**Kick-off: micro position servo for radio-controlled models**

Our customer builds steering and control-surface modules for a large maker of radio-controlled models. The maker reopens prices every year. The customer wants a micro hobby servo at 1.60 USD a set ex works, with room to go lower. Volume is 1,000,000 a year.

**Performance**
- Stall torque 0.245 N m at 4.8 V; speed 600 degrees a second unloaded; draw 3.8 W at stall.
- Working load 0.8 kg at 10 mm from the output axis.
- Commanded travel 180 degrees, with free play at the output of no more than 2.5 degrees.
- A jammed linkage may stall it for several seconds.

**Fit**
- It is a 9 g class servo: 9 g without lead and horns.
- It drops into a 23.5 x 12.7 mm plate cut-out. A notch for the lead, 5 mm wide, is in the short edge nearest the output. Two 2 mm screws hold it, 28 mm apart.
- Room is 18 mm below the plate's top face, and 16 mm above it to the output's tip, without a horn.
- The output takes the class's horns: 20-tooth spline, 4.8 mm over the teeth, 4.3 mm at the roots, with a 2 mm screw.

**Connection**
- Supply is 4.8 to 6 V from the receiver. The command is a pulse of 0.5 to 2.4 ms every 20 ms.
- The plug fits three 0.64 mm square pins at 2.54 mm pitch, 200 mm away.

**In the bag**
- Mounting screws, and horns for a rod on one side, for opposed rods and for rods at right angles. Main rods attach out to at least 13 mm, side rods to at least 6 mm.

**Use**
- Dry conditions. Service staff want to see damage inside without opening the case.

We have moulding, press, turning and electronics assembly shops. Our usual suppliers cover castings, sintered and cut gears, springs, bearings, motors, sensors, cable sets, fasteners, films and plating.

---

**What the brief asks of the drive**

Stall torque sets the strength: 0.245 N m is 24.5 N on a horn at 10 mm. The working load is 0.8 x 9.81 x 0.010 = 0.08 N m, a third of that. The cut-out, 9 g and 1.60 USD limit everything else. Below, X runs from the case's lead end and Z from its base.

**1. Ratio and motor**

A brushed motor 8 x 10 x 12 mm fits upright between the side walls, which close to just under 10 mm at the deck and pinch it lightly. At 600 degrees a second, or 100 rpm, the ratio of 260:1 turns it at 26,000 rpm. With 67.5% efficiency over four meshes, 1.4 mN m x 260 x 0.675 = 0.245 N m.

A 6.0 ohm winding gives that torque at 0.8 A, and that speed running free, but only with 4.8 V at its tabs. Lead and bridge have about 0.3 ohm, which leaves 0.233 N m, 5% too little, and gear friction takes some of the speed. So the winding has a tenth fewer turns, of thicker wire: 4.5 ohm, 1.4 / 0.8 x 0.9 = 1.575 mN m per ampere and 26,000 / 0.9 = 28,900 rpm. With lead and bridge that makes 4.8 ohm, and full duty would draw 4.8 W at stall. At 89% duty 0.89 x 4.8 V / 4.8 ohm = 0.89 A flows, which gives the 1.4 mN m for 0.89² x 4.8 = 3.8 W.

**2. Motor beside the sensor**

Motor, sensor and output could share one column. The sensor's floor, whose underside is at Z 11.3, would then have to clear the motor's nose at 15.6. That lifts the output's tip from 30.4 to 34.7 mm, and the two room limits add up to 34. So the motor stands at X 17.4 and the sensor at X 6, under the output. The gears lie above both, on a deck.

**3. Four stages on two axes**

- Separate axles for every stage would put five axes in a row. At about 5.7 mm apart they span 23 mm, the whole case. Instead the gears alternate between a pin at X 11.8 and the output's axis at X 6.
- Three stages need about 6.4:1 each. The last wheel's pitch diameter would be 10 mm, and the tower is 9.8 mm inside. Its module would drop from 0.40 to about 0.22, and root stress would rise from 90 to about 140 MPa.
- Four stages work: 9:52, 8:35, 7:24 and 7:21. Modules grow from 0.185 to 0.40 as the torque rises, and wheel faces from under 1 mm on the first two to 4 mm on the last. Wheels that overlap lie 0.25 to 0.45 mm apart.

**4. Moulded gears**

The four larger gears hold about 560 mm³. In brass they weigh 4.8 g, over half the servo. In PA6-GF30 they weigh 0.8 g and leave the mould finished, which the price also needs. The last mesh carries 0.245 N m / 3.95 mm of base radius = 62 N. I estimate 90 MPa at its tooth roots with all the load on one tip; moist PA6-GF30 bears about 100. That margin is small, and a blow on the horn can strip a tooth. This stays open: the stress that nylon warmed by a long stall can bear has to be worked out, and if it is too low, the last mesh needs a wider face or a stronger nylon.

The motor pinion is plain PA6. Only 0.2 mm remains between its bore and tooth roots, and that wall must stretch over the shaft.

**5. The sensor's shaft is the lower bearing**

A separate output stem needs its own lower bearing and a coupling to the sensor. I let the potentiometer's 1.2 mm shaft carry the second gear and the output gear's lower end. This saves parts, but the shaft bends: an estimated 960 MPa at stall and 310 at the working load. I specify stainless 420 at 50 HRC, with a yield of about 1350 MPa. Its flat begins 1.7 mm inside the output gear, past the largest moment.

The upper bearing is the tower's bore, 2.2 mm long on a 4.9 mm journal. A ring under the roof lengthens it and takes a pull. A push goes down the shaft to the floor of the sensor's cup, so the wiper takes no thrust.

The first and third gears turn on a hardened 1 mm pin held at both ends. At stall its top carries about 40 N over 1.4 mm, or 29 MPa.

**6. Stops outside the commanded travel**

The sensor's 2% error over 220 degrees is 4.4 degrees. Stops at 100 degrees each way leave 10 beyond the commanded 90, so no trimming is needed. The lug meets them at a mean radius of 4.1 mm with 59 N on 1.56 mm², or 38 MPa.

**7. Free play**

Backlash of 0.03 mm at the last wheel's 4.35 mm radius is 0.4 degrees; play in the bores adds more. I allow 0.03 mm on the gear bores and 0.06 at the journal, and estimate 2 degrees in all. Ordinary moulding scatter is larger than these fits, so the bores need ground core pins and precision moulds.

**8. A clear case in three shells**

The deck needs access from above for gears and from below for the motor, so the case has a middle shell, top shell and bottom cover. Clear blue ABS shows the gears. Four 1 x 20 mm screws run from the base through the corners into the top shell. Thicker screws would leave too little post to mould.

The ears rest on the plate at Z 16.3. At stall their screws take 0.245 / 0.028 = 9 N each from the torque alone. Pockets halve the thickness of the 2.4 mm ears where they are cut, so that they cool more like the walls.

**9. Board, lead and horns**

The 20.6 x 9.8 mm board lies under the motor. Motor tabs and sensor legs solder straight into it, with no loose wires between them. Beside the motor, 8.4 mm of height is free for components, which aren't in the model yet.

A controller drives a four-transistor bridge. On a 6 V supply it cuts the duty to 4.8 / 6 = 80%, so that the motor gets no more than on 4.8 V, and it halves the drive after two seconds of stall. At standstill it allows 89% of the duty, rising to all of it at 80 degrees a second, which holds the stall draw at 3.8 W.

Three 28 AWG cores leave through a notch under the output. A ridge squeezes them by 0.2 mm. About 245 mm of lead ends in a three-way socket.

Single, double and cross horns have holes out to 14.8 mm; the cross horn's short arms have them out to 6.8 mm.

**Making**

- **Shells:** injection moulded in ABS, with half a degree of draft and walls near 1 mm. The middle shell's screw holes taper from both ends, so their core pins meet half way.
- **Gears:** injection moulded in PA6-GF30. Three gates sit in dimples 0.25 mm deep, so their stubs stay below the face.
- **Motor pinion and horns:** injection moulded in PA6. The pinion's gate is on its closed end.
- **Board:** FR4, etched, populated and reflowed.
- **Labels:** two, die cut from PET film.
- **Bought:** motor, potentiometer, ground pin, screws, lead, socket housing and contacts.

**Assembly and service**

1. Press the pin into the deck. Press the pinion onto the motor; it passes through the nose hole.
2. Press in the motor from below and the potentiometer from above.
3. Drop on the first, second and third gears. Press on the output gear with its lug toward the lead end. Grease.
4. Fit the top shell.
5. Solder the board, with its lead, to the tabs and legs. Fit the bottom cover, whose two pips clamp board and motor, and drive the screws.
6. Apply the labels, latch the contacts into the socket, test and bag.

The labels bridge only the lower seam. With the screws out, the top shell lifts off the gears while the lower shells stay together.

**Check against the brief**

- **Stall torque:** to be measured. From 4.8 V at the plug, 0.89 A x 1.575 x 260 x 0.675 gives 0.245 N m with nothing in hand, and the 67.5% is an estimate. The winding holds about 8% more copper than the 6.0 ohm one, and the motor's supplier has to confirm that the wire fits. If the torque falls short, the motor or the ratio must change, as more duty would exceed the stall draw.
- **Speed:** to be tested. The motor's free 28,900 rpm / 260 is 111 rpm, or 667 degrees a second, so 600 is reached if gear friction takes no more than a tenth. That is 0.1 A x 1.575 = 0.16 mN m at the motor.
- **Stall draw:** to be measured. At 89% duty on 4.8 V it takes 3.8 W with nothing in hand, and up to (0.89 x 4.8)² / 4.5 = 4.1 W if lead and bridge lose less than reckoned; the duty at standstill must be set to suit. A reversal briefly takes 2 A; the bridge bears 2.9 A.
- **Working load:** met on static strength, at a third of the stall stresses: 30 MPa of about 100 at the tooth roots, 310 of 1350 in the shaft. Fatigue of both has to be worked out; wear to be tested.
- **Travel:** met, 180 degrees inside the stops: 90 and the sensor's 4.4 make 94.4 each way, of 100.
- **Free play:** to be tested; it depends on the precision bores.
- **Long stall:** to be tested for motor heat. The winding's temperature has to be worked out first; if it is too high, the controller must cut the drive sooner. There is no fuse; the board needs one if a failed bridge could overheat the motor.
- **Mass:** estimated at 9 g with nothing in hand; to be weighed, and any excess taken off the shells.
- **Cut-out:** met, 23 x 12.4 mm over the labels in 23.5 x 12.7. The lead is 3.6 mm wide, the notch 5.
- **Screw pitch and spline:** met, 28 mm; 20 teeth, 4.8 over 4.3 mm.
- **Height:** met, 16.3 mm of 18 below and 14.1 of 16 above.
- **Supply and command:** to be tested with the finished controller program.
- **Plug and lead:** met, 2.54 mm pitch and about 245 mm for 200.
- **Bag:** met, with two mounting screws, and horn holes out to 14.8 and 6.8 mm, where 13 and 6 are asked.
- **Dry use:** met without seals.
- **View inside:** met; the labels end below the top shell, and the end walls and base stay clear.
- **Volume:** moulding suits 1,000,000 a year; the slender pinions of the first two gears are hard to fill and need a moulding test.
- **Price:** not costed, so 1.60 USD isn't shown; parts and shop time must be priced before release. Moulded gears, plain bearings and the shared sensor shaft serve it.

design.py (build123d, millimetres) builds the pieces and their assembly, and ends with product, the parts list, where each made piece names the folder of its shop programs. Its other words: bodies: what moves as one, the first standing still; joins: how the copies of a body hold; joints: a tree, each at 0 in the pose drawn; stops: copies that meet at the end of a range; couples: gears, screws, belts and cables; cables: drawn only; order: each copy with the way it comes from, and how far; show: about six seconds of the product at work; beside: lies by the product; yearly: how many are made in a year; spec: the ratings, loads, sizes and flows of such a product; drives: what moves each axis; tools: tool points with their payload. Part 1 of 2:

FILE: design.py
from collections import namedtuple
from math import acos, atan2, cos, degrees, hypot, pi, radians, sin, sqrt, tan

from build123d import *


# Case coordinates: X along the case from the lead's end, Y across, Z along the output from the base.
LENGTH, WIDTH, WALL, CORNER_R, EDGE_R = 23, 12.2, 1, 0.6, 0.3
FLOOR_T, DECK_T, ROOF_T, MIDDLE_WALL, DRAFT = 1.2, 1.4, 0.9, 1.05, 0.5
SEAM_Z, DECK_Z, SHOULDER_Z, TOWER_Z, TIP_Z = 5.8, 16.3, 22.8, 27.2, 30.4
DECK_UNDER_Z, ROOF_Z = DECK_Z - DECK_T, TOWER_Z - ROOF_T
OUTPUT_X, GEAR_CENTRES, MOTOR_CENTRES = 6, 5.8, 5.6
PIN_X = OUTPUT_X + GEAR_CENTRES
MOTOR_X = PIN_X + MOTOR_CENTRES
TOWER_D, LOBE_D, TOWER_EDGE_R = 11.7, 5.8, 0.5
TOWER_ROOM_D, LOBE_ROOM_D = 9.8, 4.2
GATE_MARK_X, GATE_MARK_D, MARK_DEPTH = 18.6, 2.2, 0.15
LEAD_IN, FINE_LEAD_IN, TAPER = 0.2, 0.1, 0.05  # chamfers, and what short cones narrow by

# Ears: the 9 g class mounting, two 2 mm screws 28 apart beside a 23.5 x 12.7 cut-out
EAR_SPAN, EAR_T, EAR_HOLE_PITCH, EAR_HOLE_D, EAR_SLOT, EAR_EDGE_R = 32.5, 2.4, 28, 2.2, 1.1, 0.2
EAR_POCKET, EAR_POCKET_DEPTH, EAR_POCKET_PITCH = (3.4, 3), 1.2, (27, 7.2)
EAR_MARK_D = 1.6

# Corner screws, and the lips that locate the shells
SCREW_D = 1  # a thicker screw leaves too thin a post to mould
SCREW_L, SCREW_INSET, HEAD_RECESS_R, HEAD_RECESS_DEPTH = 20, 1.45, 1.15, 1
SCREW_HOLE_D, SCREW_PILOT_D, SCREW_PILOT_DEPTH, POST_R = 1.1, 0.8, 5.4, 1.4
SCREW_POINTS = [(x, s * (WIDTH / 2 - SCREW_INSET)) for x in (SCREW_INSET, LENGTH - SCREW_INSET) for s in (-1, 1)]
LIP_H, LIP_PLAY, SIDE_LIP_L, SIDE_LIP_T, END_LIP_T = 0.4, 0.05, 16, 0.45, 0.4
LEDGE_R, LEDGE_GAP, MOTOR_PLAY, INSIDE_R = 2.3, 0.2, 0.1, 0.25
MOTOR_RIB_T, MOTOR_RIB_GAP, MOTOR_RIB_H = 1.2, 4.6, 3.5
CRUSH_RIB_R, CRUSH_RIB_LEAD_IN, POT_RIBS, CAN_RIB_H, CAN_RIB_ANGLES = 0.4, 0.6, 6, 3.6, (70, 110, 250, 290)
PIP_D, PIP_PITCH = (1.2, 0.5), 6.4  # at foot and tip

# Gear train, 260:1, greased. The contact ratios are 1.17 to 1.34, and 1.06 or more when load and play open the centres by 0.05.
# At stall the meshes carry 1.6, 6.8, 22 and 62 N. With all of it on one tooth's tip the roots see 41, 84, 86 and 90 MPa,
Gear = namedtuple("Gear", "module teeth shift tip_r root_r")
PRESSURE_ANGLE, TIP_CLEARANCE = radians(20), 0.06
BACKLASH = 0.03  # with the gears centred; the play in their bores adds to it


def involute(angle):
    return tan(angle) - angle


def stage(module, teeth, tip_ds, pinion_shift, centres):
    """A pinion, shifted against undercut, and the wheel whose profile shift makes the pair run at these centres."""
    working_angle = acos(module * sum(teeth) / 2 * cos(PRESSURE_ANGLE) / centres)
    shifts = (involute(working_angle) - involute(PRESSURE_ANGLE)) * sum(teeth) / (2 * tan(PRESSURE_ANGLE))
    pinion_r, wheel_r = (d / 2 for d in tip_ds)
    return (Gear(module, teeth[0], pinion_shift, pinion_r, centres - wheel_r - TIP_CLEARANCE),
            Gear(module, teeth[1], shifts - pinion_shift, wheel_r, centres - pinion_r - TIP_CLEARANCE))


MOTOR_PINION, FIRST_WHEEL = stage(0.185, (9, 52), (2.2, 9.7), 0.65, MOTOR_CENTRES)
FIRST_PINION, SECOND_WHEEL = stage(0.265, (8, 35), (2.84, 9.75), 0.5, GEAR_CENTRES)
SECOND_PINION, THIRD_WHEEL = stage(0.37, (7, 24), (3.6, 9.4), 0.5, GEAR_CENTRES)
THIRD_PINION, OUTPUT_WHEEL = stage(0.4, (7, 21), (3.86, 9.25), 0.45, GEAR_CENTRES)

# Fits on the diameter, for precision mouldings whose bores form on ground core pins; the output has about 2 degrees of free play
RUNNING_PLAY, JOURNAL_PLAY = 0.03, 0.06  # a moulding on ground steel, and in another moulding
PIN_PRESS, PIN_PLAY = 0.01, 0.02  # the pin in the deck, and in the top shell
CRUSH = 0.1  # ribs, flats and pips that are crushed
PINION_PRESS, OUTPUT_PRESS = 0.03, 0.02  # D bores, whose flat carries the torque
UNIT_PLAY, UNIT_END_PLAY = 0.03, 0.05  # inside the bought units

# The stack on the two axes. Wherever the gears float, 0.2 stays between wheels that overlap
END_PLAY, OUTPUT_LIFT = 0.05, 0.1  # at each end of a gear; and what a pull on the horn lifts the output
FIRST_FACE, SECOND_FACE, THIRD_FACE, OUTPUT_FACE = 0.8, 0.75, 2.05, 4
FIRST_GAP, SECOND_GAP, THIRD_GAP = 0.35, 0.45, 0.25  # over each wheel
WELL_D, WELL_DEPTH, PIN_SEAT_H = 10.1, 0.4, 0.1
PIN_SEAT_Z = DECK_Z - WELL_DEPTH + PIN_SEAT_H
FIRST_Z = PIN_SEAT_Z + END_PLAY
SECOND_Z = FIRST_Z + FIRST_FACE + FIRST_GAP
THIRD_Z = SECOND_Z + SECOND_FACE + SECOND_GAP
OUTPUT_Z = THIRD_Z + THIRD_FACE + THIRD_GAP
RING_Z = OUTPUT_Z + OUTPUT_FACE + OUTPUT_LIFT
# The slender first pinion ends just over the second wheel, so that it fills; a hub under the third wheel reaches down to it
FIRST_H, SECOND_H, THIRD_H = SECOND_Z + SECOND_FACE + END_PLAY - FIRST_Z, OUTPUT_Z - SECOND_Z - END_PLAY, RING_Z - THIRD_Z
THRUST_HUB_D, THRUST_HUB_H = 1.7, THIRD_Z - FIRST_Z - FIRST_H - END_PLAY
GATE_RING_D, DIMPLE_D, DIMPLE_DEPTH, TOOTH_END_BEVEL = 4.4, 1.3, 0.25, 0.15
PINION_Z, PINION_H, PINION_BORE_DEPTH = 15.8, 2.2, 1.6
PIN_D, PIN_L, PIN_Z, PIN_END_GAP, PIN_BOSS_D, PIN_BOSS_Z, PIN_SOCKET_R = 1, 13, 13.5, 0.1, 2.8, 12.6, 1.5

# Output: the 9 g class horn spline, 4.8 mm with 20 teeth, and a pilot for the 2 mm horn screw
SPLINE_D, SPLINE_ROOT_D, SPLINE_TEETH = 4.8, 4.3, 20
HORN_PILOT_D, HORN_PILOT_DEPTH = 1.7, 5
JOURNAL_D, RING_D = 4.9, 6.8
CORING_D, CORING_DEPTH, CORING_ANGLE = (3.1, 5.7), 2.4, 75
SHAFT_SOCKET_DEPTH, SHAFT_SOCKET_PILOT = 3.3, 1.9
# Degrees each way: as commanded, and until the lug meets a stop. The margin is twice the sensor's 2% error
TRAVEL, STOP_AT = 90, 100
LUG_ANGLE, STOP_ANGLE, LUG_R, LUG_GAP, STOP_GAP = 34, 30, 4.75, 0.15, 0.1  # stall torque presses a stop with 38 MPa

# Board, motor and potentiometer
BOARD_L, BOARD_W, BOARD_T, BOARD_CHAMFER = 20.6, 9.8, 0.8, 2.8
MOTOR_D, MOTOR_FLATS, MOTOR_L, MOTOR_CAP_H, CAN_T = 10, 8, 12, 1.2, 0.35
BOARD_TOP_Z = DECK_UNDER_Z - MOTOR_L
BOARD_Z = BOARD_TOP_Z - BOARD_T
GROOVE_L, GROOVE_W, GROOVE_DEPTH, GROOVE_PITCH, GROOVE_Z = 5.2, 0.7, 0.15, 4.2, 6.9
CAP_KEY, CAP_PRONG, CAP_PRONG_PITCH = (2.3, 0.5), (0.7, 1.1), 1.6
SHAFT_D, SHAFT_FLAT, NOSE_D, NOSE_H, TAIL_D, TAIL_H, TAIL_HOLE_D = 1, 0.8, 4, 0.7, 3.6, 0.8, 3.8
MAGNET_BORE, MAGNET_W, ARMATURE_D, ARMATURE_Z, ARMATURE_L, COMMUTATOR_D = 6.8, 5.4, 6.4, 4.2, 6.4, 1.8
TAB_PITCH, TAB, TAB_HOLE_D, SOLDER_TAIL = 6.8, (1, 0.2), 1.2, 0.5
POT_D, POT_H, POT_Z, POT_PLAY, POT_KEY = 8.6, 3.2, 12.5, 0.15, (1.2, 4.6)
POT_WIPER_D, POT_WIPER_H, POT_END_PLAY, POT_JOURNAL_D = 7, 0.6, 0.2, 2.6
POT_SHOULDER_D, POT_SHAFT_D, POT_SHAFT_FLAT, POT_FLAT_L = 1.7, 1.2, 0.9, 1.6
LEG_X, LEG_PITCH, LEG, WIRE_HOLE_D = 8.8, 1.7, (0.25, 0.6), 0.8
PAD_X, PAD_PITCH = 4.3, 1.7

# Lead, and its socket for 0.64 mm square pins at 2.54 mm pitch (JR servo connector)
CORE_D = 1.2
LEAD_Z, NOTCH_W = SEAM_Z - CORE_D / 2, 3 * CORE_D + 0.1
GRIP_R, GRIP_H = 0.3, 0.2
SOCKET_L, SOCKET_W, SOCKET_T, SOCKET_PITCH, HEADER_PIN = 14, 7.9, 2.6, 2.54, 0.64
SOCKET_BACK_L, SOCKET_CHAMFER, SOCKET_NOSE, CAVITY, MOUTH = 4.5, 0.5, 0.8, 1.8, 0.9
WINDOW_X, WINDOW_L, LANCE_L, LANCE_W, BARB = 4.8, 5, 3, 1.3, 0.45
CONTACT_BOX, CONTACT_T, CRIMP_X, CRIMP_L = 1.7, 0.2, (1, 3.4), 1.6
SOCKET_AT, SOCKET_HEADING, SOCKET_TILT, SOCKET_LEAN = (22.2, 42.4), 150, 6, 15
LEAD_PATH = [  # x, y, z of the middle core, and the ribbon's outward lean in degrees
    (-0.5, 6, 6.2, 0), (-9, 6.2, 5.2, 0), (-19, 4, 3.4, 0), (-25, -4, 2.2, 0), (-26, -14, 1.8, 10), (-21.5, -29, 1.8, 20),
    (-12.5, -43, 1.8, 15), (-4, -49, 1.8, 5), (6, -51.2, 1.8, 0), (18, -50.2, 1.8, 0), (32, -43.5, 1.8, 0), (46, -31.5, 1.8, 0),
    (56, -17, 2, 0), (60, 0, 2.5, 0), (56.5, 18.5, 3.1, 0), (44.5, 30, 3.6, -5), (31, 37.2, 3.9, -15)]

LABEL, LABEL_T, LABEL_R, LABEL_Z = (17.6, 13.2), 0.1, 0.3, 9.5

# Horns and screws that come in the bag; a horn is a push fit on the spline, and its screw grips 2.1 diameters
HUB_D, HUB_H, ARM_T, ARM_ROOT_D, ARM_TIP_D, SHORT_ARM_D = 7, 4, 1.4, 5.6, 3.8, 3.8
HORN_SOCKET_DEPTH, HORN_PRESS, HORN_SCREW_HOLE_D, HORN_RECESS_D, HORN_RECESS_DEPTH = 2.5, 0.03, 2.2, 4.4, 0.7
ARM_HOLE_D, ARM_HOLE_PITCH, ARM_FIRST_HOLE = 1, 2, 4.8
LONG_ARM_HOLES, SHORT_ARM_HOLES = 6, 2
BAG_SCREW_D, HORN_SCREW_L, MOUNTING_SCREW_L, PAN_HEAD = 2, 5, 8, (1.9, 0.83)
WASHER_HEAD_D, WASHER_HEAD_T = 4.8, 0.4
BAG_AT, BAG_HEADING = (63, -42), 60

UP = (Align.CENTER, Align.CENTER, Align.MIN)
DOWN = (Align.CENTER, Align.CENTER, Align.MAX)


def polar(r, angle):
    return r * cos(angle), r * sin(angle)


def drafted(sketch, height, end_r=0):
    """One outline drawn out along Z, up or down, narrowing by the draft as it goes; end_r rounds the far end's edge."""
    way = (0, 0, 1 if height > 0 else -1)
    with BuildPart() as prism:
        extrude(sketch, abs(height), dir=way)
        draft(prism.faces().filter_by(Plane.XY, reverse=True), Plane(sketch.faces()[0].center(), z_dir=way), DRAFT)
        if end_r:
            fillet(prism.faces().filter_by(Plane.XY).sort_by(Axis((0, 0, 0), way))[-1].edges(), end_r)
    return prism.part


def outline(z, length=LENGTH):
    """The case's outline at height z."""
    with BuildSketch(Plane.XY.offset(z)) as sketch:
        with Locations((LENGTH / 2, 0)):
            RectangleRounded(length, WIDTH, CORNER_R)
    return sketch.sketch


def corners(z, radius):
    """Four blocks that fill the case's corners, each rounded about its screw."""
    size = 6
    with BuildSketch(Plane.XY.offset(z)) as sketch:
        out = size / 2 - radius
        with Locations([(x + (out if x > LENGTH / 2 else -out), y + (out if y > 0 else -out)) for x, y in SCREW_POINTS]):
            RectangleRounded(size, size, radius)
    return sketch.sketch


def room(z, post_r=POST_R, wall=WALL):
    """The inside of a shell at height z, between its corner posts."""
    posts = corners(0, post_r)
    with BuildSketch(Plane.XY.offset(z)) as sketch:
        with Locations((LENGTH / 2, 0)):
            Rectangle(LENGTH - 2 * wall, WIDTH - 2 * wall)
        add(posts, mode=Mode.SUBTRACT)
    return sketch.sketch


def motor_seat(z):
    """What the motor's round sides take off the two posts beside it."""
    with BuildSketch(Plane.XY.offset(z)) as sketch:
        with Locations((MOTOR_X, 0)):
            Circle(MOTOR_D / 2 + MOTOR_PLAY)
        with Locations((LENGTH - SCREW_INSET, 0)):
            Rectangle(2 * POST_R, WIDTH, align=(Align.MAX, Align.CENTER), mode=Mode.INTERSECT)
    return sketch.sketch


def d_bore(d, over_flat, press):
    """The press fit for a shaft with a flat toward +X."""
    with BuildSketch() as sketch:
        Circle((d - press) / 2)
        split(bisect_by=Plane.YZ.offset(over_flat - (d + press) / 2), keep=Keep.BOTTOM)
    return sketch.sketch


def tower(z, tower_d, lobe_d):
    """The round over the output gear, with its lobe over the pin."""
    with BuildSketch(Plane.XY.offset(z)) as sketch:
        with Locations((OUTPUT_X, 0)):
            Circle(tower_d / 2)
        with Locations((PIN_X, 0)):
            Circle(lobe_d / 2)
        fillet([v for v in sketch.vertices() if abs(v.Y) > 0.1], EDGE_R)
    return sketch.sketch


def sector(plane, inner_r, outer_r, middle, span):
    """Part of a ring, span degrees wide about the direction middle."""
    a, b, c = (radians(middle + k * span / 2) for k in (-1, 0, 1))
    with BuildSketch(plane) as sketch:
        with BuildLine():
            ThreePointArc(polar(outer_r, a), polar(outer_r, b), polar(outer_r, c))
            Line(polar(outer_r, c), polar(inner_r, c))
            ThreePointArc(polar(inner_r, c), polar(inner_r, b), polar(inner_r, a))
            Line(polar(inner_r, a), polar(outer_r, a))
        make_face()
    return sketch.sketch


def teeth(gear, first_tooth, z=0):
    """Involute teeth with fully rounded roots; the first points along first_tooth degrees."""
    m, count, shift, tip_r, root_r = gear
    base_r, step = m * count / 2 * cos(PRESSURE_ANGLE), 2 * pi / count
    thickness = m * (pi / 2 + 2 * shift * tan(PRESSURE_ANGLE)) - BACKLASH / 2

    def half_angle(r):
        return thickness / (m * count) + involute(PRESSURE_ANGLE) - involute(acos(min(base_r / r, 1)))

    # The root's round touches both flanks; they begin there, or at the base circle
    round_r = 0
    for _ in range(20):
        round_r = base_r * (step / 2 - half_angle(root_r + round_r))
    foot_r = hypot(base_r, max(sqrt(max((root_r + round_r) ** 2 - base_r ** 2, 0)) - round_r, 0))
    flank = [(r, half_angle(r)) for r in (foot_r, (foot_r + tip_r) / 2, tip_r)]
    edges = []
    for k in range(count):
        middle = radians(first_tooth) + k * step
        rising, falling = [polar(r, middle - half) for r, half in flank], [polar(r, middle + half) for r, half in reversed(flank)]
        land = [rising[-1], polar(tip_r, middle), falling[0]]
        root = [falling[-1], polar(root_r, middle + step / 2), polar(foot_r, middle + step - flank[0][1])]
        edges += [Edge.make_three_point_arc(*points) for points in (rising, land, falling, root)]
    return Pos(0, 0, z) * Face(Wire(edges))


def gap_toward(gear, direction):
    """The direction of the first tooth when a gap faces this way."""
    return direction + 180 / gear.teeth


def tooth_ends(gear, z):
    """What bevels a pinion's teeth at its end z: they slide into mesh, and only the ring inside their roots bears on the next gear."""
    with BuildPart() as ring:
        with BuildSketch(Plane.XZ):
            Polygon((gear.root_r - TAPER, z), (gear.tip_r + TAPER, z - TOOTH_END_BEVEL), (gear.tip_r + TAPER, z), align=None)
        revolve(axis=Axis.Z)
    return ring.part


def gate_dimples():
    """Three dimples in a wheel's underside, which keep the gates' stubs below its face."""
    with BuildPart() as dimples:
        with PolarLocations(GATE_RING_D / 2, 3):
            Cone(DIMPLE_D / 2, DIMPLE_D / 2 - FINE_LEAD_IN, DIMPLE_DEPTH, align=UP)
    return dimples.part


def crush_ribs(plane, held_d, angles, height):
    """Ribs that rise from the plane round a part of diameter held_d, which crushes them; each ends in a lead-in."""
    with BuildPart() as ribs:
        with Locations(plane), Locations([(*polar((held_d - CRUSH) / 2 + CRUSH_RIB_R, radians(a)), height - CRUSH_RIB_LEAD_IN) for a in angles]):
            Cylinder(CRUSH_RIB_R, height - CRUSH_RIB_LEAD_IN, align=DOWN)
            Cone(CRUSH_RIB_R, CRUSH_RIB_R / 8, CRUSH_RIB_LEAD_IN, align=UP)
    return ribs.part


def spline(z, press=0):
    """The horn spline's serration; a socket for it is smaller by press."""
    step = 2 * pi / SPLINE_TEETH
    tooth = [(SPLINE_ROOT_D, -0.4), (SPLINE_D, -0.14), (SPLINE_D, 0.14), (SPLINE_ROOT_D, 0.4)]
    with BuildSketch(Plane.XY.offset(z)) as sketch:
        Polygon(*[polar((d - press) / 2, (k + part) * step) for k in range(SPLINE_TEETH) for d, part in tooth], align=None)
    return sketch.sketch


def make_bottom_cover():
    ledge_z = BOARD_Z - LEDGE_GAP
    lean = (SEAM_Z - ledge_z) * tan(radians(DRAFT))
    with BuildPart() as cover:
        add(drafted(outline(SEAM_Z), -SEAM_Z, EDGE_R))
        add([drafted(plan, ledge_z - SEAM_Z) for plan in (room(SEAM_Z), motor_seat(SEAM_Z))], mode=Mode.SUBTRACT)
        # Four corner ledges catch the board in a knock, and leave room below for the solder joints
        add(drafted(room(ledge_z, LEDGE_R, WALL + lean), FLOOR_T - ledge_z, INSIDE_R), mode=Mode.SUBTRACT)
        # Two pips crush against the board, and so clamp the motor under the deck
        with Locations((MOTOR_X, 0, FLOOR_T)), GridLocations(PIP_PITCH, 0, 2, 1):
            Cone(PIP_D[0] / 2, PIP_D[1] / 2, BOARD_Z + CRUSH / 2 - FLOOR_T, align=UP)
        add([drafted(recess, HEAD_RECESS_DEPTH) for recess in corners(0, HEAD_RECESS_R).faces()], mode=Mode.SUBTRACT)
        with Locations(SCREW_POINTS):
            Cylinder(SCREW_HOLE_D / 2, SEAM_Z, align=UP, mode=Mode.SUBTRACT)
        with BuildSketch(Plane.XY.offset(SEAM_Z)):
            with Locations((LENGTH / 2, 0)), GridLocations(0, WIDTH - 2 * WALL + SIDE_LIP_T, 1, 2):
                Rectangle(SIDE_LIP_L, SIDE_LIP_T)
        extrude(amount=LIP_H, taper=4)
        # The lead's notch; a ridge across it squeezes the cores by a sixth against the middle shell's rim
        with BuildSketch(Plane.YZ):
            with Locations((0, SEAM_Z)):
                RectangleRounded(NOTCH_W, 2 * CORE_D, EDGE_R)
        extrude(amount=2 * WALL, mode=Mode.SUBTRACT)
        with Locations((WALL / 2, 0, SEAM_Z - CORE_D + GRIP_H - GRIP_R)):
            Cylinder(GRIP_R, NOTCH_W + WALL, rotation=(90, 0, 0))
    return cover.part


def make_middle_shell():
    with BuildPart() as shell:
        add(drafted(outline(SEAM_Z), DECK_Z - SEAM_Z))
        add(drafted(room(SEAM_Z, wall=MIDDLE_WALL), DECK_UNDER_Z - SEAM_Z, INSIDE_R), mode=Mode.SUBTRACT)
        add(drafted(motor_seat(SEAM_Z), DECK_UNDER_Z - SEAM_Z), mode=Mode.SUBTRACT)
        # Rebates for the bottom cover's lips
        with BuildSketch(Plane.XY.offset(SEAM_Z)):
            with Locations((LENGTH / 2, 0)):
                Rectangle(SIDE_LIP_L + 2 * LIP_PLAY, WIDTH - 2 * (WALL - SIDE_LIP_T - LIP_PLAY))
        extrude(amount=LIP_H + 2 * LIP_PLAY, taper=4, mode=Mode.SUBTRACT)
        # Four crush ribs hold the motor's round sides, and two ribs beside its flat clock it
        add(crush_ribs(Plane((MOTOR_X, 0, DECK_UNDER_Z), x_dir=(1, 0, 0), z_dir=(0, 0, -1)), MOTOR_D, CAN_RIB_ANGLES, CAN_RIB_H))
        rib_l = (WIDTH - WALL - MOTOR_RIB_GAP) / 2
        with BuildSketch(Plane.XY.offset(DECK_UNDER_Z)):
            with Locations((MOTOR_X - (MOTOR_FLATS + MOTOR_RIB_T) / 2 - MOTOR_PLAY, 0)), GridLocations(0, MOTOR_RIB_GAP + rib_l, 1, 2):
                Rectangle(MOTOR_RIB_T, rib_l)
        extrude(amount=-MOTOR_RIB_H, taper=DRAFT)
        # The pin's boss
        with BuildSketch(Plane.XY.offset(DECK_UNDER_Z)):
            with Locations((PIN_X, 0)):
                Circle(PIN_BOSS_D / 2)
        extrude(amount=PIN_BOSS_Z - DECK_UNDER_Z, taper=DRAFT)
        # The potentiometer's cup, open to the gears. Its floor takes a push on the output, and has a slot for key and legs
        with BuildSketch(Plane.XY.offset(DECK_UNDER_Z)):
            with Locations((OUTPUT_X, 0)):
                Circle(POT_D / 2 + POT_PLAY + WALL)
            with Locations((WALL / 2, 0)):
                Rectangle(LEG_X - WALL / 2, WIDTH - WALL, align=(Align.MIN, Align.CENTER))
        extrude(amount=POT_Z - FLOOR_T - DECK_UNDER_Z, taper=DRAFT)
        with Locations((OUTPUT_X, 0, POT_Z)):
            Cone(POT_D / 2 + POT_PLAY - TAPER, POT_D / 2 + POT_PLAY, DECK_Z - POT_Z, align=UP, mode=Mode.SUBTRACT)
        add(crush_ribs(Plane((OUTPUT_X, 0, POT_Z)), POT_D, [(k + 0.5) * 360 / POT_RIBS for k in range(POT_RIBS)], POT_H))
        with Locations((LEG_X, 0, POT_Z)):
            Box(POT_KEY[0] + 2 * LIP_PLAY, POT_KEY[1] + 2 * LIP_PLAY, FLOOR_T, align=DOWN, mode=Mode.SUBTRACT)
        # End lips fit between the top shell's posts
        with BuildSketch(Plane.XY.offset(DECK_Z)):
            with Locations((LENGTH / 2, 0)), GridLocations(LENGTH - 2 * (WALL + LIP_PLAY) - END_LIP_T, 0, 2, 1):
                Rectangle(END_LIP_T, WIDTH - 2 * (SCREW_INSET + POST_R + LIP_PLAY))
        extrude(amount=LIP_H, taper=4)
        # The first wheel's well and seat, and the hole that the pin is pressed into
        with Locations((PIN_X, 0, DECK_Z)):
            Cone(WELL_D / 2 - TAPER, WELL_D / 2, WELL_DEPTH, align=DOWN, mode=Mode.SUBTRACT)
        with Locations((PIN_X, 0, PIN_SEAT_Z)):
            Cone(PIN_D + TAPER, PIN_D, PIN_SEAT_H, align=DOWN)
        with Locations((PIN_X, 0, PIN_SEAT_Z)):
            CounterSinkHole((PIN_D - PIN_PRESS) / 2, PIN_D / 2 + FINE_LEAD_IN, PIN_SEAT_Z - PIN_Z, 90)
        # The motor's nose crushes four flats in a loose bore, which centres it
        with BuildSketch(Plane.XY.offset(DECK_UNDER_Z)):
            with Locations((MOTOR_X, 0)):
                Circle((NOSE_D + CRUSH) / 2)
                Rectangle(NOSE_D - CRUSH, NOSE_D - CRUSH, rotation=45, mode=Mode.INTERSECT)
        extrude(amount=DECK_T, mode=Mode.SUBTRACT)
        with Locations((MOTOR_X, 0, DECK_UNDER_Z)):
            Cone(NOSE_D / 2 + CRUSH, NOSE_D / 2 - CRUSH, LEAD_IN, align=UP, mode=Mode.SUBTRACT)
        # The screw holes widen from their middle to both ends
        half = (DECK_Z - SEAM_Z) / 2
        mouth_r = SCREW_HOLE_D / 2 + half * tan(radians(DRAFT))
        with Locations([(x, y, SEAM_Z + half) for x, y in SCREW_POINTS]):
            Cone(SCREW_HOLE_D / 2, mouth_r, half, align=UP, mode=Mode.SUBTRACT)
            Cone(mouth_r, SCREW_HOLE_D / 2, half, align=DOWN, mode=Mode.SUBTRACT)
    return shell.part


def make_top_shell():
    ceiling_z, pin_socket_z = SHOULDER_Z - WALL, THIRD_Z + THIRD_H + END_PLAY
    with BuildPart() as shell:
        add(drafted(outline(DECK_Z), SHOULDER_Z - DECK_Z, EDGE_R))
        add(drafted(outline(DECK_Z, EAR_SPAN), EAR_T, EAR_EDGE_R))
        add(drafted(tower(ceiling_z, TOWER_D, LOBE_D), TOWER_Z - ceiling_z, TOWER_EDGE_R))
        add(drafted(room(DECK_Z), ceiling_z - DECK_Z), mode=Mode.SUBTRACT)
        add(drafted(tower(ceiling_z, TOWER_ROOM_D, LOBE_ROOM_D), ROOF_Z - ceiling_z, INSIDE_R), mode=Mode.SUBTRACT)
        # A ring under the roof lengthens the output's bearing and takes a pull on it; two stops for the lug tie it to the wall
        with Locations((OUTPUT_X, 0, RING_Z)):
            Cone(RING_D / 2 - TAPER, RING_D / 2, ROOF_Z - RING_Z, align=UP)
        stop_middle = 180 - STOP_AT - (LUG_ANGLE + STOP_ANGLE) / 2
        for side in (-1, 1):
            stop = sector(Plane((OUTPUT_X, 0, ROOF_Z)), (JOURNAL_D + RING_D) / 4, (TOWER_ROOM_D + WALL) / 2, side * stop_middle, STOP_ANGLE)
            add(drafted(stop, RING_Z + STOP_GAP - ROOF_Z))
        with Locations(Plane((OUTPUT_X, 0, RING_Z), z_dir=(0, 0, -1))):
            CounterSinkHole((JOURNAL_D + JOURNAL_PLAY) / 2, JOURNAL_D / 2 + LEAD_IN, TOWER_Z - RING_Z, 90)
        with BuildSketch(Plane.XY.offset(ROOF_Z)):
            with Locations((PIN_X, 0)):
                Circle((LOBE_ROOM_D + WALL / 2) / 2)
            with Locations((OUTPUT_X, 0)):
                Circle(GEAR_CENTRES - PIN_SOCKET_R, mode=Mode.SUBTRACT)
        extrude(amount=pin_socket_z - ROOF_Z, taper=DRAFT)
        with Locations(Plane((PIN_X, 0, pin_socket_z), z_dir=(0, 0, -1))):
            CounterSinkHole((PIN_D + PIN_PLAY) / 2, PIN_D / 2 + FINE_LEAD_IN, PIN_Z + PIN_L + PIN_END_GAP - pin_socket_z, 60)
        # The screws' pilots
        with Locations([Plane((x, y, DECK_Z), z_dir=(0, 0, -1)) for x, y in SCREW_POINTS]):
            CounterSinkHole(SCREW_PILOT_D / 2, SCREW_HOLE_D / 2, SCREW_PILOT_DEPTH, 60)
        # Slotted ear holes, with a pocket under each half of an ear
        with BuildSketch(Plane.XY.offset(DECK_Z + EAR_T)):
            with Locations((LENGTH / 2, 0)):
                with GridLocations(EAR_HOLE_PITCH, 0, 2, 1):
                    Circle(EAR_HOLE_D / 2)
                with GridLocations(EAR_SPAN, 0, 2, 1):
                    Rectangle(EAR_SPAN - EAR_HOLE_PITCH, EAR_SLOT)
        extrude(amount=-EAR_T, taper=DRAFT, mode=Mode.SUBTRACT)
        with BuildSketch(Plane.XY.offset(DECK_Z)):
            with Locations((LENGTH / 2, 0)), GridLocations(*EAR_POCKET_PITCH, 2, 2):
                RectangleRounded(*EAR_POCKET, EDGE_R)
        extrude(amount=EAR_POCKET_DEPTH, taper=2 * DRAFT, mode=Mode.SUBTRACT)
        with Locations((LENGTH / 2, 0, DECK_Z + EAR_T)), GridLocations(*EAR_POCKET_PITCH, 2, 2):
            Cone(EAR_MARK_D / 2 - MARK_DEPTH, EAR_MARK_D / 2, MARK_DEPTH, align=DOWN, mode=Mode.SUBTRACT)
        with Locations((GATE_MARK_X, 0, SHOULDER_Z)):
            Cone(GATE_MARK_D / 2 - MARK_DEPTH, GATE_MARK_D / 2, MARK_DEPTH, align=DOWN, mode=Mode.SUBTRACT)
    return shell.part


def compound_gear(wheel, wheel_faces, face, pinion, pinion_faces, height, shaft_d, hub_h=0):
    """A wheel with a pinion on top, free on its shaft; each faces its mate in the direction given"""
    with BuildPart() as gear:
        extrude(teeth(wheel, gap_toward(wheel, wheel_faces)), face)
        extrude(teeth(pinion, pinion_faces, face), height - face)
        add(tooth_ends(pinion, height), mode=Mode.SUBTRACT)
        if hub_h:
            Cone(THRUST_HUB_D / 2 - TAPER, THRUST_HUB_D / 2, hub_h, align=DOWN)
        with Locations(Plane((0, 0, -hub_h), z_dir=(0, 0, -1))):
            CounterSinkHole((shaft_d + RUNNING_PLAY) / 2, shaft_d / 2 + FINE_LEAD_IN, height + hub_h, 60)
        add(gate_dimples(), mode=Mode.SUBTRACT)
    return gear.part


def make_first_gear():
    return compound_gear(FIRST_WHEEL, 0, FIRST_FACE, FIRST_PINION, 180, FIRST_H, PIN_D)


def make_second_gear():
    return compound_gear(SECOND_WHEEL, 0, SECOND_FACE, SECOND_PINION, 0, SECOND_H, POT_SHAFT_D)


def make_third_gear():
    return compound_gear(THIRD_WHEEL, 180, THIRD_FACE, THIRD_PINION, 180, THIRD_H, PIN_D, THRUST_HUB_H)


def make_motor_pinion():
    with BuildPart() as pinion:  # its closed end stops on the motor's shaft
        extrude(teeth(MOTOR_PINION, 180), PINION_H)
        add(tooth_ends(MOTOR_PINION, PINION_H), mode=Mode.SUBTRACT)
        extrude(d_bore(SHAFT_D, SHAFT_FLAT, PINION_PRESS), PINION_BORE_DEPTH, mode=Mode.SUBTRACT)
        Cone((SHAFT_D + FINE_LEAD_IN) / 2, SHAFT_FLAT - SHAFT_D / 2 - TAPER, 2 * LEAD_IN, align=UP, mode=Mode.SUBTRACT)
    return pinion.part


def make_output_gear():
    lug_top, journal_top, tip = (z - OUTPUT_Z for z in (ROOF_Z - LUG_GAP, TOWER_Z, TIP_Z))
    lug_foot, lug = (sector(Plane.XY.offset(z), RING_D / 2 + STOP_GAP, LUG_R, 180, LUG_ANGLE) for z in (0, OUTPUT_FACE))
    with BuildPart() as gear:
        # Wheel, stop lug and journal
        extrude(teeth(OUTPUT_WHEEL, gap_toward(OUTPUT_WHEEL, 0)), OUTPUT_FACE)
        extrude(lug_foot, OUTPUT_FACE, dir=(0, 0, 1))
        add(drafted(lug, lug_top - OUTPUT_FACE))
        Cylinder(JOURNAL_D / 2, journal_top, align=UP)
        extrude(spline(journal_top), tip - journal_top)
        with BuildSketch(Plane.XZ):
            Polygon((SPLINE_D / 2 - LEAD_IN, tip), (SPLINE_D / 2 + LEAD_IN, tip - 2 * LEAD_IN), (SPLINE_D / 2 + LEAD_IN, tip), align=None)
        revolve(axis=Axis.Z, mode=Mode.SUBTRACT)
        with Locations((0, 0, tip)):
            CounterSinkHole(HORN_PILOT_D / 2, BAG_SCREW_D / 2, HORN_PILOT_DEPTH, 90)
        # The wheel is cored from below, between three spokes
        add([drafted(sector(Plane.XY, *(d / 2 for d in CORING_D), middle, CORING_ANGLE), CORING_DEPTH) for middle in (60, 180, 300)], mode=Mode.SUBTRACT)
        add(gate_dimples(), mode=Mode.SUBTRACT)
        # The socket that bottoms on the potentiometer's shaft: a round pilot, then a ramp that turns the shaft's flat into line
        with Locations(Plane((0, 0, 0), z_dir=(0, 0, -1))):
            CounterSinkHole((POT_SHAFT_D - OUTPUT_PRESS) / 2, POT_SHAFT_D / 2 + LEAD_IN, SHAFT_SOCKET_PILOT, 60)
        extrude(d_bore(POT_SHAFT_D, POT_SHAFT_FLAT, OUTPUT_PRESS), SHAFT_SOCKET_DEPTH, mode=Mode.SUBTRACT)
        with Locations((0, 0, SHAFT_SOCKET_PILOT)):
            Cone(POT_SHAFT_D / 2 - TAPER, POT_SHAFT_FLAT - POT_SHAFT_D / 2 - TAPER, 2 * LEAD_IN, align=UP, mode=Mode.SUBTRACT)
    return gear.part


def make_control_board():
    with BuildPart() as board:
        with BuildSketch() as blank:
            with Locations((LENGTH / 2, 0)):
                Rectangle(BOARD_L, BOARD_W)
            chamfer(blank.vertices(), BOARD_CHAMFER)
            # Holes for the motor's tail and tabs, the potentiometer's legs and the lead
            with Locations((MOTOR_X, 0)):
                Circle(TAIL_HOLE_D / 2, mode=Mode.SUBTRACT)
                with GridLocations(0, TAB_PITCH, 1, 2):
                    Circle(TAB_HOLE_D / 2, mode=Mode.SUBTRACT)
            for x, pitch in ((LEG_X, LEG_PITCH), (PAD_X, PAD_PITCH)):
                with Locations((x, 0)), GridLocations(0, pitch, 1, 3):
                    Circle(WIRE_HOLE_D / 2, mode=Mode.SUBTRACT)
        extrude(amount=BOARD_T)
    return board.part


def motor_section(z, inset=0):
    with BuildSketch(Plane.XY.offset(z)) as sketch:
        Circle(MOTOR_D / 2 - inset)
        Rectangle(MOTOR_FLATS - 2 * inset, MOTOR_D, mode=Mode.INTERSECT)
    return sketch.sketch


def cap_keys():
    """The keys of the end cap, staked into a notch in each flat of the can."""
    with BuildPart() as keys:
        with BuildSketch(Plane.YZ.offset(MOTOR_FLATS / 2 - CAN_T), Plane.YZ.offset(-MOTOR_FLATS / 2)):
            with Locations((0, MOTOR_CAP_H)):
                Rectangle(*CAP_KEY, align=(Align.CENTER, Align.MIN))
                with GridLocations(CAP_PRONG_PITCH, 0, 2, 1):
                    Rectangle(*CAP_PRONG, align=(Align.CENTER, Align.MIN))
        extrude(amount=CAN_T)
    return keys.part


def make_motor_can():
    keys = cap_keys()
    with BuildPart() as can:
        extrude(motor_section(MOTOR_CAP_H), MOTOR_L - MOTOR_CAP_H)
        fillet(can.edges().group_by(Axis.Z)[-1], EDGE_R)
        extrude(motor_section(MOTOR_CAP_H, CAN_T), MOTOR_L - MOTOR_CAP_H - CAN_T, mode=Mode.SUBTRACT)
        # Two magnets and the front bush
        with BuildSketch(Plane.XY.offset(ARMATURE_Z)):
            Circle((MOTOR_D - CAN_T) / 2)
            Rectangle(MAGNET_W, MOTOR_D, mode=Mode.INTERSECT)
            Circle(MAGNET_BORE / 2, mode=Mode.SUBTRACT)
        extrude(amount=ARMATURE_L)
        with Locations((0, 0, MOTOR_L)):
            Cylinder(NOSE_D / 2, NOSE_H, align=UP)
        Hole((SHAFT_D + UNIT_PLAY) / 2)
        with BuildSketch(Plane.YZ.offset(MOTOR_FLATS / 2 - GROOVE_DEPTH), Plane.YZ.offset(-MOTOR_FLATS / 2)):
            with Locations((0, GROOVE_Z)), GridLocations(GROOVE_PITCH, 0, 2, 1):
                SlotOverall(GROOVE_L, GROOVE_W, rotation=90)
        extrude(amount=GROOVE_DEPTH, mode=Mode.SUBTRACT)
        add(keys, mode=Mode.SUBTRACT)
    return can.part


def make_motor_end_cap():
    keys = cap_keys()
    with BuildPart() as cap:
        extrude(motor_section(0), MOTOR_CAP_H)
        add(keys)
        # The rear bush and the slots of the brush tabs
        Cylinder(TAIL_D / 2, TAIL_H, align=DOWN)
        Cylinder((SHAFT_D + UNIT_PLAY) / 2, MOTOR_CAP_H, align=UP, mode=Mode.SUBTRACT)
        with GridLocations(0, TAB_PITCH, 1, 2):
            Box(*TAB, MOTOR_CAP_H, align=UP, mode=Mode.SUBTRACT)
    return cap.part


def make_motor_tab():
    with BuildPart() as tab:
        with Locations((0, 0, MOTOR_CAP_H)):
            Box(*TAB, MOTOR_CAP_H + BOARD_T + SOLDER_TAIL, align=DOWN)
    return tab.part


def make_motor_armature():
    with BuildPart() as armature:  # three wound poles, commutator and thrust sleeve on a shaft with a flat
        with Locations((0, 0, UNIT_END_PLAY)):
            Cylinder(SHAFT_D / 2, PINION_Z + PINION_BORE_DEPTH - BOARD_TOP_Z - UNIT_END_PLAY, align=UP)
        chamfer(armature.edges().group_by(Axis.Z)[-1], UNIT_END_PLAY)
        with Locations((0, 0, MOTOR_CAP_H + UNIT_END_PLAY)):
            Cylinder(COMMUTATOR_D / 2, MOTOR_L - MOTOR_CAP_H - CAN_T - 2 * UNIT_END_PLAY, align=UP)
        with BuildSketch(Plane.XY.offset(ARMATURE_Z)):
            Circle(ARMATURE_D / 2)
            with PolarLocations(ARMATURE_D / 2, 3):
                Rectangle(ARMATURE_D / 2, SHAFT_D, mode=Mode.SUBTRACT)
        extrude(amount=ARMATURE_L)
        with Locations((SHAFT_FLAT, 0, PINION_Z - BOARD_TOP_Z)):
            Box(SHAFT_D, SHAFT_D, PINION_H, align=UP, mode=Mode.SUBTRACT)
    return armature.part


def make_potentiometer_body():
    with BuildPart() as body:  # the legs leave by a key on its underside
        Cylinder(POT_D / 2, POT_H, align=UP)
        chamfer(body.edges().group_by(Axis.Z)[0], LEAD_IN)
        with Locations((LEG_X - OUTPUT_X, 0)):
            Box(*POT_KEY, FLOOR_T, align=DOWN)
        chamfer(body.edges().group_by(Axis.Z)[0], LEAD_IN)
        Cylinder((POT_JOURNAL_D + UNIT_PLAY) / 2, POT_H, align=UP, mode=Mode.SUBTRACT)
        with Locations((0, 0, POT_H / 2)):
            Cylinder(POT_WIPER_D / 2 + POT_END_PLAY, POT_WIPER_H + 2 * POT_END_PLAY, mode=Mode.SUBTRACT)
    return body.part


def make_potentiometer_rotor():
    """The shaft with its wiper. It stands on the floor of the case's cup, so the wiper floats and takes no thrust"""
    shoulder, end = SECOND_Z - END_PLAY - POT_Z, OUTPUT_Z + SHAFT_SOCKET_DEPTH - POT_Z
    with BuildPart() as rotor:
        Cylinder(POT_JOURNAL_D / 2, POT_H, align=UP)
        with Locations((0, 0, POT_H / 2)):
            Cylinder(POT_WIPER_D / 2, POT_WIPER_H)
        # The second gear's seat and axle. The shaft also carries the output gear's lower end, so its flat begins deep inside that gear
        Cylinder(POT_SHOULDER_D / 2, shoulder, align=UP)
        Cylinder(POT_SHAFT_D / 2, end, align=UP)
        chamfer(rotor.edges().group_by(Axis.Z)[-1], FINE_LEAD_IN)
        with Locations((POT_SHAFT_FLAT, 0, end)):
            Box(POT_SHAFT_D, POT_SHAFT_D, POT_FLAT_L, align=DOWN, mode=Mode.SUBTRACT)
    return rotor.part


def make_potentiometer_leg():
    with BuildPart() as leg:
        Box(*LEG, POT_Z - FLOOR_T - BOARD_Z + SOLDER_TAIL, align=DOWN)
    return leg.part


def make_gear_pin():
    with BuildPart() as pin:
        Cylinder(PIN_D / 2, PIN_L, align=UP)
        chamfer(pin.edges().filter_by(GeomType.CIRCLE), PIN_D / 10)
    return pin.part


def tapping_screw(d, length):
    """A pointed pan-head screw with a cross recess."""
    head_r, head_h = PAN_HEAD[0] * d / 2, PAN_HEAD[1] * d
    with BuildPart() as screw:
        with BuildSketch(Plane.XZ):
            Polygon((0, 0), (d / 2, 0), (d / 2, 0.8 * d - length), (d / 10, -length), (0, -length), align=None)
        revolve(axis=Axis.Z)
        Cylinder(head_r, head_h, align=UP)
        fillet(screw.edges().group_by(Axis.Z)[-1], head_h / 2.5)
        with BuildSketch(Plane.XZ, Plane.YZ):
            Polygon((-0.55 * d, head_h), (-0.15 * d, head_h / 3), (0.15 * d, head_h / 3), (0.55 * d, head_h), align=None)
        extrude(amount=d / 8, both=True, mode=Mode.SUBTRACT)
    return screw.part


def make_case_screw():
    return tapping_screw(SCREW_D, SCREW_L)


def make_horn_screw():
    return tapping_screw(BAG_SCREW_D, HORN_SCREW_L)


def make_mounting_screw():
    with BuildPart() as screw:  # its washer head bridges the ear's slot
        add(tapping_screw(BAG_SCREW_D, MOUNTING_SCREW_L))
        Cylinder(WASHER_HEAD_D / 2, WASHER_HEAD_T, align=UP)
    return screw.part


def make_label():
    with BuildPart() as label:
        with BuildSketch():
            RectangleRounded(*LABEL, LABEL_R)
        extrude(amount=LABEL_T)
    return label.part


def make_socket_housing():
    """X runs from the lead's end to the mouth; the latches face +Z."""
    along = (Align.MIN, Align.CENTER, Align.CENTER)
    with BuildPart() as housing:
        Box(SOCKET_BACK_L, SOCKET_W, SOCKET_T, align=along)
        with BuildSketch(Plane.YZ.offset(SOCKET_BACK_L)) as keyed:  # two bevels key it
            Rectangle(SOCKET_W, SOCKET_T)
            chamfer(keyed.vertices().group_by(Axis.Y)[0], SOCKET_CHAMFER)
        extrude(amount=SOCKET_L - SOCKET_BACK_L)
        # Three cavities, each with a funnelled mouth and a window with a latch
        with GridLocations(0, SOCKET_PITCH, 1, 3):
            Box(SOCKET_L - SOCKET_NOSE, CAVITY, CAVITY, align=along, mode=Mode.SUBTRACT)
            Box(SOCKET_L, MOUTH, MOUTH, align=along, mode=Mode.SUBTRACT)
            with Locations((WINDOW_X, 0, SOCKET_T / 2)):
                Box(WINDOW_L, CAVITY, SOCKET_T / 2, align=(Align.MIN, Align.CENTER, Align.MAX), mode=Mode.SUBTRACT)
        with BuildSketch(Plane.YZ.offset(SOCKET_L)):
            with GridLocations(SOCKET_PITCH, 0, 3, 1):
                Rectangle(CAVITY, CAVITY)
        extrude(amount=(MOUTH - CAVITY) / 2, taper=45, mode=Mode.SUBTRACT)
        end = WINDOW_X + LANCE_L
        with BuildSketch(*[Plane.XZ.offset(k * SOCKET_PITCH) for k in (-1, 0, 1)]):
            Polygon((WINDOW_X, SOCKET_T / 2), (WINDOW_X, CAVITY / 2), (end - LANCE_L / 2, CAVITY / 2), (end, CAVITY / 2 - BARB), (end, SOCKET_T / 2), align=None)
        extrude(amount=LANCE_W / 2, both=True)
    return housing.part

def make_socket_contact():
    box_x, end = WINDOW_X + LANCE_L + UNIT_END_PLAY, SOCKET_L - SOCKET_NOSE - UNIT_END_PLAY
    with BuildPart() as contact:  # a box for the header's pin, and crimps for insulation and strands
        with BuildSketch(Plane.YZ.offset(box_x)):
            Rectangle(CONTACT_BOX, CONTACT_BOX)
            Rectangle(HEADER_PIN, HEADER_PIN, mode=Mode.SUBTRACT)
        extrude(amount=end - box_x)
        with Locations((CRIMP_X[0], 0, -CONTACT_BOX / 2)):
            Box(box_x - CRIMP_X[0], HEADER_PIN, CONTACT_T, align=(Align.MIN, Align.CENTER, Align.MIN))
        for x, bore in zip(CRIMP_X, (CORE_D, CORE_D / 2)):
            with BuildSketch(Plane.YZ.offset(x)):
                with Locations((0, (bore - CORE_D) / 2)):
                    Circle(bore / 2 + CONTACT_T)
                    Circle(bore / 2, mode=Mode.SUBTRACT)
            extrude(amount=CRIMP_L)
    return contact.part


def horn(long_arms, short_arms=()):
    """A horn on its back, spline socket up, with arms in the directions given"""
    arms = [(a, LONG_ARM_HOLES, ARM_ROOT_D, ARM_TIP_D) for a in long_arms] + [(a, SHORT_ARM_HOLES, SHORT_ARM_D, SHORT_ARM_D) for a in short_arms]
    with BuildPart() as part:
        with BuildSketch():
            for angle, holes, root_d, tip_d in arms:
                reach = ARM_FIRST_HOLE + (holes - 1) * ARM_HOLE_PITCH
                with Locations(Rot(0, 0, angle)):
                    Polygon((0, -root_d / 2), (reach, -tip_d / 2), (reach, tip_d / 2), (0, root_d / 2), align=None)
                    with Locations((reach, 0)):
                        Circle(tip_d / 2)
        extrude(amount=ARM_T)
        with BuildSketch():
            Circle(HUB_D / 2)
        extrude(amount=HUB_H, taper=2 * DRAFT)
        extrude(spline(HUB_H, HORN_PRESS), -HORN_SOCKET_DEPTH, mode=Mode.SUBTRACT)
        with Locations((0, 0, HUB_H)):
            Cone(SPLINE_ROOT_D / 2 - TAPER, SPLINE_D / 2 + LEAD_IN, 2 * LEAD_IN, align=DOWN, mode=Mode.SUBTRACT)
        with Locations(Plane((0, 0, 0), z_dir=(0, 0, -1))):
            CounterBoreHole(HORN_SCREW_HOLE_D / 2, HORN_RECESS_D / 2, HORN_RECESS_DEPTH)
        with Locations([polar(ARM_FIRST_HOLE + k * ARM_HOLE_PITCH, radians(angle)) for angle, holes, _, _ in arms for k in range(holes)]):
            Hole(ARM_HOLE_D / 2)
    return part.part


def make_single_horn():
    return horn([0])


def make_double_horn():
    return horn([0, 180])


def make_cross_horn():
    return horn([0, 180], [90, 270])


CASE = Plane((0, 0, WIDTH / 2 + LABEL_T), x_dir=(0, -1, 0), z_dir=(1, 0, 0))
SOCKET_Z = (SOCKET_W * cos(radians(SOCKET_LEAN)) + SOCKET_T * sin(radians(SOCKET_LEAN))) / 2 * cos(radians(SOCKET_TILT))
SOCKET = Plane(Pos(*SOCKET_AT, SOCKET_Z) * Rot(0, 0, SOCKET_HEADING) * Rot(0, -SOCKET_TILT, 0) * Rot(90 - SOCKET_LEAN, 0, 0))
BAG = Pos(*BAG_AT) * Rot(0, 0, BAG_HEADING)


def in_case(x, y, z):
    return CASE.location * Pos(x, y, z)


def lying(x, y, length, head_d):
    head_r = head_d / 2
    tilt = min(atan2(head_r - BAG_SCREW_D / 2, length - 0.8 * BAG_SCREW_D), atan2(head_r - BAG_SCREW_D / 10, length))
    return BAG * Pos(x, y, head_r * cos(tilt)) * Rot(90 - degrees(tilt), 0, 0)


if __name__ == "__main__":
    case_screw, label, contact = make_case_screw(), make_label(), make_socket_contact()
    motor_tab, leg, mounting_screw = make_motor_tab(), make_potentiometer_leg(), make_mounting_screw()
    motor = in_case(MOTOR_X, 0, BOARD_TOP_Z)
    assembly = Compound(children=[
        CASE.location * make_middle_shell(),  # Middle shell-1
        CASE.location * make_top_shell(),  # Top shell-1
        CASE.location * make_bottom_cover(),  # Bottom cover-1
        *[in_case(x, y, HEAD_RECESS_DEPTH) * Rot(180, 0, 0) * case_screw for x, y in SCREW_POINTS],  # Case screw
        *[in_case(LENGTH / 2, s * WIDTH / 2, LABEL_Z) * Rot(-s * 90, 0, 0) * label for s in (-1, 1)],  # Label
        in_case(PIN_X, 0, PIN_Z) * make_gear_pin(),  # Gear pin-1
        in_case(MOTOR_X, 0, PINION_Z) * make_motor_pinion(),  # Motor pinion-1
        in_case(PIN_X, 0, FIRST_Z) * make_first_gear(),  # First gear-1
        in_case(OUTPUT_X, 0, SECOND_Z) * make_second_gear(),  # Second gear-1
        in_case(PIN_X, 0, THIRD_Z) * make_third_gear(),  # Third gear-1
        in_case(OUTPUT_X, 0, OUTPUT_Z) * make_output_gear(),  # Output gear-1
        in_case(0, 0, BOARD_Z) * make_control_board(),  # Control board-1
        motor * make_motor_can(),  # Motor can-1
        motor * make_motor_end_cap(),  # Motor end cap-1
        *[motor * Pos(0, s * TAB_PITCH / 2) * motor_tab for s in (-1, 1)],  # Motor tab
        motor * make_motor_armature(),  # Motor armature-1
        in_case(OUTPUT_X, 0, POT_Z) * make_potentiometer_body(),  # Potentiometer body-1
        in_case(OUTPUT_X, 0, POT_Z) * make_potentiometer_rotor(),  # Potentiometer rotor-1
        *[in_case(LEG_X, k * LEG_PITCH, POT_Z - FLOOR_T) * leg for k in (-1, 0, 1)],  # Potentiometer leg
        SOCKET.location * make_socket_housing(),  # Socket housing-1
        *[SOCKET.location * Pos(0, k * SOCKET_PITCH) * contact for k in (-1, 0, 1)],  # Socket contact
        BAG * make_double_horn(),  # Double horn-1
        BAG * Pos(0, -14) * make_cross_horn(),  # Cross horn-1
        BAG * Pos(-10, -7) * Rot(0, 0, 180) * make_single_horn(),  # Single horn-1
        lying(9, -8, HORN_SCREW_L, PAN_HEAD[0] * BAG_SCREW_D) * make_horn_screw(),  # Horn screw-1
        *[lying(x, -9, MOUNTING_SCREW_L, WASHER_HEAD_D) * mounting_screw for x in (20, 26)],  # Mounting screw
    ])


def point(x, y, z):
    return list(CASE.from_local_coords((x, y, z)))


def hinge(name, x, z, **more):
    return {"name": name, "type": "hinge", "on": "case", "moves": name, "at": point(x, 0, z), "axis": list(CASE.z_dir), **more}


def mesh(follows, drive, pinion, wheel, between):
    return {"follows": follows, "drive": drive, "ratio": -wheel.teeth / pinion.teeth, "between": between}


def core(level, colour):
    """One core of the ribbon, from its pad through the notch and round the loop into its contact; level 1 lies uppermost."""
    out, into_socket = -CASE.x_dir, SOCKET.x_dir
    inside = [(Vector(point(PAD_X, -level * PAD_PITCH, BOARD_TOP_Z)), (out + 2 * CASE.z_dir).normalized()),
              (Vector(point(WALL, -level * CORE_D, LEAD_Z)), out), (Vector(point(-WALL / 2, -level * CORE_D, LEAD_Z)), out)]
    ends = [(SOCKET.from_local_coords((x, level * SOCKET_PITCH, 0)), into_socket) for x in (0, CRIMP_X[0] + CRIMP_L)]
    path = [Vector(p[:3]) for p in LEAD_PATH]
    ways = [-CASE.z_dir] + [((b - a).normalized() + (c - b).normalized()).normalized() for a, b, c in zip(path, path[1:], path[2:] + [SOCKET.origin])]
    loop = [p + Vector(0, 0, level * CORE_D).rotate(Axis((0, 0, 0), way), lean) for p, way, (*_, lean) in zip(path, ways, LEAD_PATH)]
    return {"d": CORE_D, "finish": colour, "through": [["case", list(p), list(way)] for p, way in inside + list(zip(loop, ways)) + ends]}


STALL_TORQUE, LOAD_R = 0.245, 10  # N m at 4.8 V; the radius on the horn at which loads are rated
MOTOR = "brushed DC motor 8 x 10 x 12, 1 mm D shaft, 4.8 V 1.07 A stall, 28900 rpm, 1.68 mN m"
POTENTIOMETER = "micro servo potentiometer 5 kOhm, carbon track 220 degrees, 2% linearity, 1.2 mm hardened and ground steel D shaft, 50 HRC"
CLEAR_BLUE = {"material": "ABS", "finish": "clear #0020c8 plastic"}  # the transparent grade, MABS
CARBON_NYLON = {"material": "PA6-GF30", "finish": "black plastic"}
WHITE_NYLON = {"material": "PA6", "finish": "white plastic"}
ABOVE, BELOW = list(CASE.z_dir), list(-CASE.z_dir)
MOTOR_PARTS = ["Motor can-1", "Motor end cap-1", "Motor armature-1", "Motor tab-1", "Motor tab-2"]
LEGS = [f"Potentiometer leg-{k}" for k in (1, 2, 3)]
CONTACTS = [f"Socket contact-{k}" for k in (1, 2, 3)]
BAGGED = ["Double horn-1", "Cross horn-1", "Single horn-1", "Horn screw-1", "Mounting screw-1", "Mounting screw-2"]

product = {
    "name": "Micro servo",
    "yearly": 1000000,
    "pieces": {
        "Middle shell": {"folder": "middle_shell", **CLEAR_BLUE},
        "Top shell": {"folder": "top_shell", **CLEAR_BLUE},
        "Bottom cover": {"folder": "bottom_cover", **CLEAR_BLUE},
        "Label": {"folder": "label", "material": "PET", "finish": "#d8409c plastic"},
        "Motor pinion": {"folder": "motor_pinion", **WHITE_NYLON},
        "First gear": {"folder": "first_gear", **CARBON_NYLON},
        "Second gear": {"folder": "second_gear", **CARBON_NYLON},
        "Third gear": {"folder": "third_gear", **CARBON_NYLON},
        "Output gear": {"folder": "output_gear", **CARBON_NYLON},
        "Control board": {"folder": "control_board", "material": "FR4", "finish": "green plastic"},
        "Single horn": {"folder": "single_horn", **WHITE_NYLON},
        "Double horn": {"folder": "double_horn", **WHITE_NYLON},
        "Cross horn": {"folder": "cross_horn", **WHITE_NYLON},
        "Case screw": {"bought": f"TAPPING {SCREW_D}x{SCREW_L}", "finish": "nickel"},
        "Horn screw": {"bought": f"TAPPING {BAG_SCREW_D}x{HORN_SCREW_L}", "finish": "nickel"},
        "Mounting screw": {"bought": f"washer-head tapping screw {BAG_SCREW_D} x {MOUNTING_SCREW_L}", "material": "steel", "finish": "nickel", "grams": 0.3},
        "Gear pin": {"bought": f"hardened and ground dowel pin {PIN_D} x {PIN_L}, 60 HRC", "material": "steel", "finish": "steel", "grams": 0.08},
        "Motor can": {"bought": MOTOR, "material": "steel", "finish": "zinc steel", "grams": 1.9},
        "Motor end cap": {"bought": MOTOR, "material": "PA6", "finish": "black plastic", "grams": 0.2},
        "Motor armature": {"bought": MOTOR, "material": "steel", "finish": "copper", "grams": 1.1},
        "Motor tab": {"bought": MOTOR, "material": "phosphor bronze", "finish": "tin", "grams": 0.005},
        "Potentiometer body": {"bought": POTENTIOMETER, "material": "PBT-GF30", "finish": "black plastic", "grams": 0.4},
        "Potentiometer rotor": {"bought": POTENTIOMETER, "material": "stainless steel 420", "finish": "steel", "grams": 0.25},
        "Potentiometer leg": {"bought": POTENTIOMETER, "material": "brass C260", "finish": "tin", "grams": 0.012},
        "Socket housing": {"bought": "JR servo plug, 3-way socket 2.54 mm, 6 V 3 A", "material": "PA6", "finish": "black plastic", "grams": 0.17},
        "Socket contact": {"bought": "female crimp terminal 2.54 mm, 3 A, 28 AWG", "material": "phosphor bronze", "finish": "tin", "grams": 0.06},
    },
    "bodies": {
        "case": ["Middle shell-1"],
        "output": ["Output gear-1", "Potentiometer rotor-1"],
        "third gear": ["Third gear-1"],
        "second gear": ["Second gear-1"],
        "first gear": ["First gear-1"],
        "armature": ["Motor armature-1", "Motor pinion-1"],
    },
    "joins": [
        *[[copy, "Middle shell-1", "press"] for copy in ("Gear pin-1", "Motor can-1", "Potentiometer body-1")],
        ["Motor pinion-1", "Motor armature-1", "press"],
        ["Output gear-1", "Potentiometer rotor-1", "press"],
        *[[copy, "Control board-1", "solder"] for copy in ["Motor tab-1", "Motor tab-2", *LEGS]],
        *[[copy, "Socket housing-1", "snap"] for copy in CONTACTS],
        *[[f"Label-{k}", "Middle shell-1", "glue"] for k in (1, 2)],  # self-adhesive; each also sticks to the bottom cover
    ],
    "joints": [
        hinge("output", OUTPUT_X, ROOF_Z, range=[-STOP_AT, STOP_AT]),  # 111 rpm at most, in the tower's bore and the potentiometer
        hinge("third gear", PIN_X, THIRD_Z + THIRD_H / 2),
        hinge("second gear", OUTPUT_X, SECOND_Z + SECOND_H / 2),  # it runs on the potentiometer's shaft, not on the case
        hinge("first gear", PIN_X, FIRST_Z + FIRST_H / 2),
        hinge("armature", MOTOR_X, DECK_UNDER_Z),
    ],
    "stops": [{"joint": "output", "at": end, "between": ["Output gear-1", "Top shell-1"]} for end in (-STOP_AT, STOP_AT)],
    "couples": [
        mesh("third gear", "output", THIRD_PINION, OUTPUT_WHEEL, ["Third gear-1", "Output gear-1"]),
        mesh("second gear", "third gear", SECOND_PINION, THIRD_WHEEL, ["Second gear-1", "Third gear-1"]),
        mesh("first gear", "second gear", FIRST_PINION, SECOND_WHEEL, ["First gear-1", "Second gear-1"]),
        mesh("armature", "first gear", MOTOR_PINION, FIRST_WHEEL, ["Motor pinion-1", "First gear-1"]),
    ],
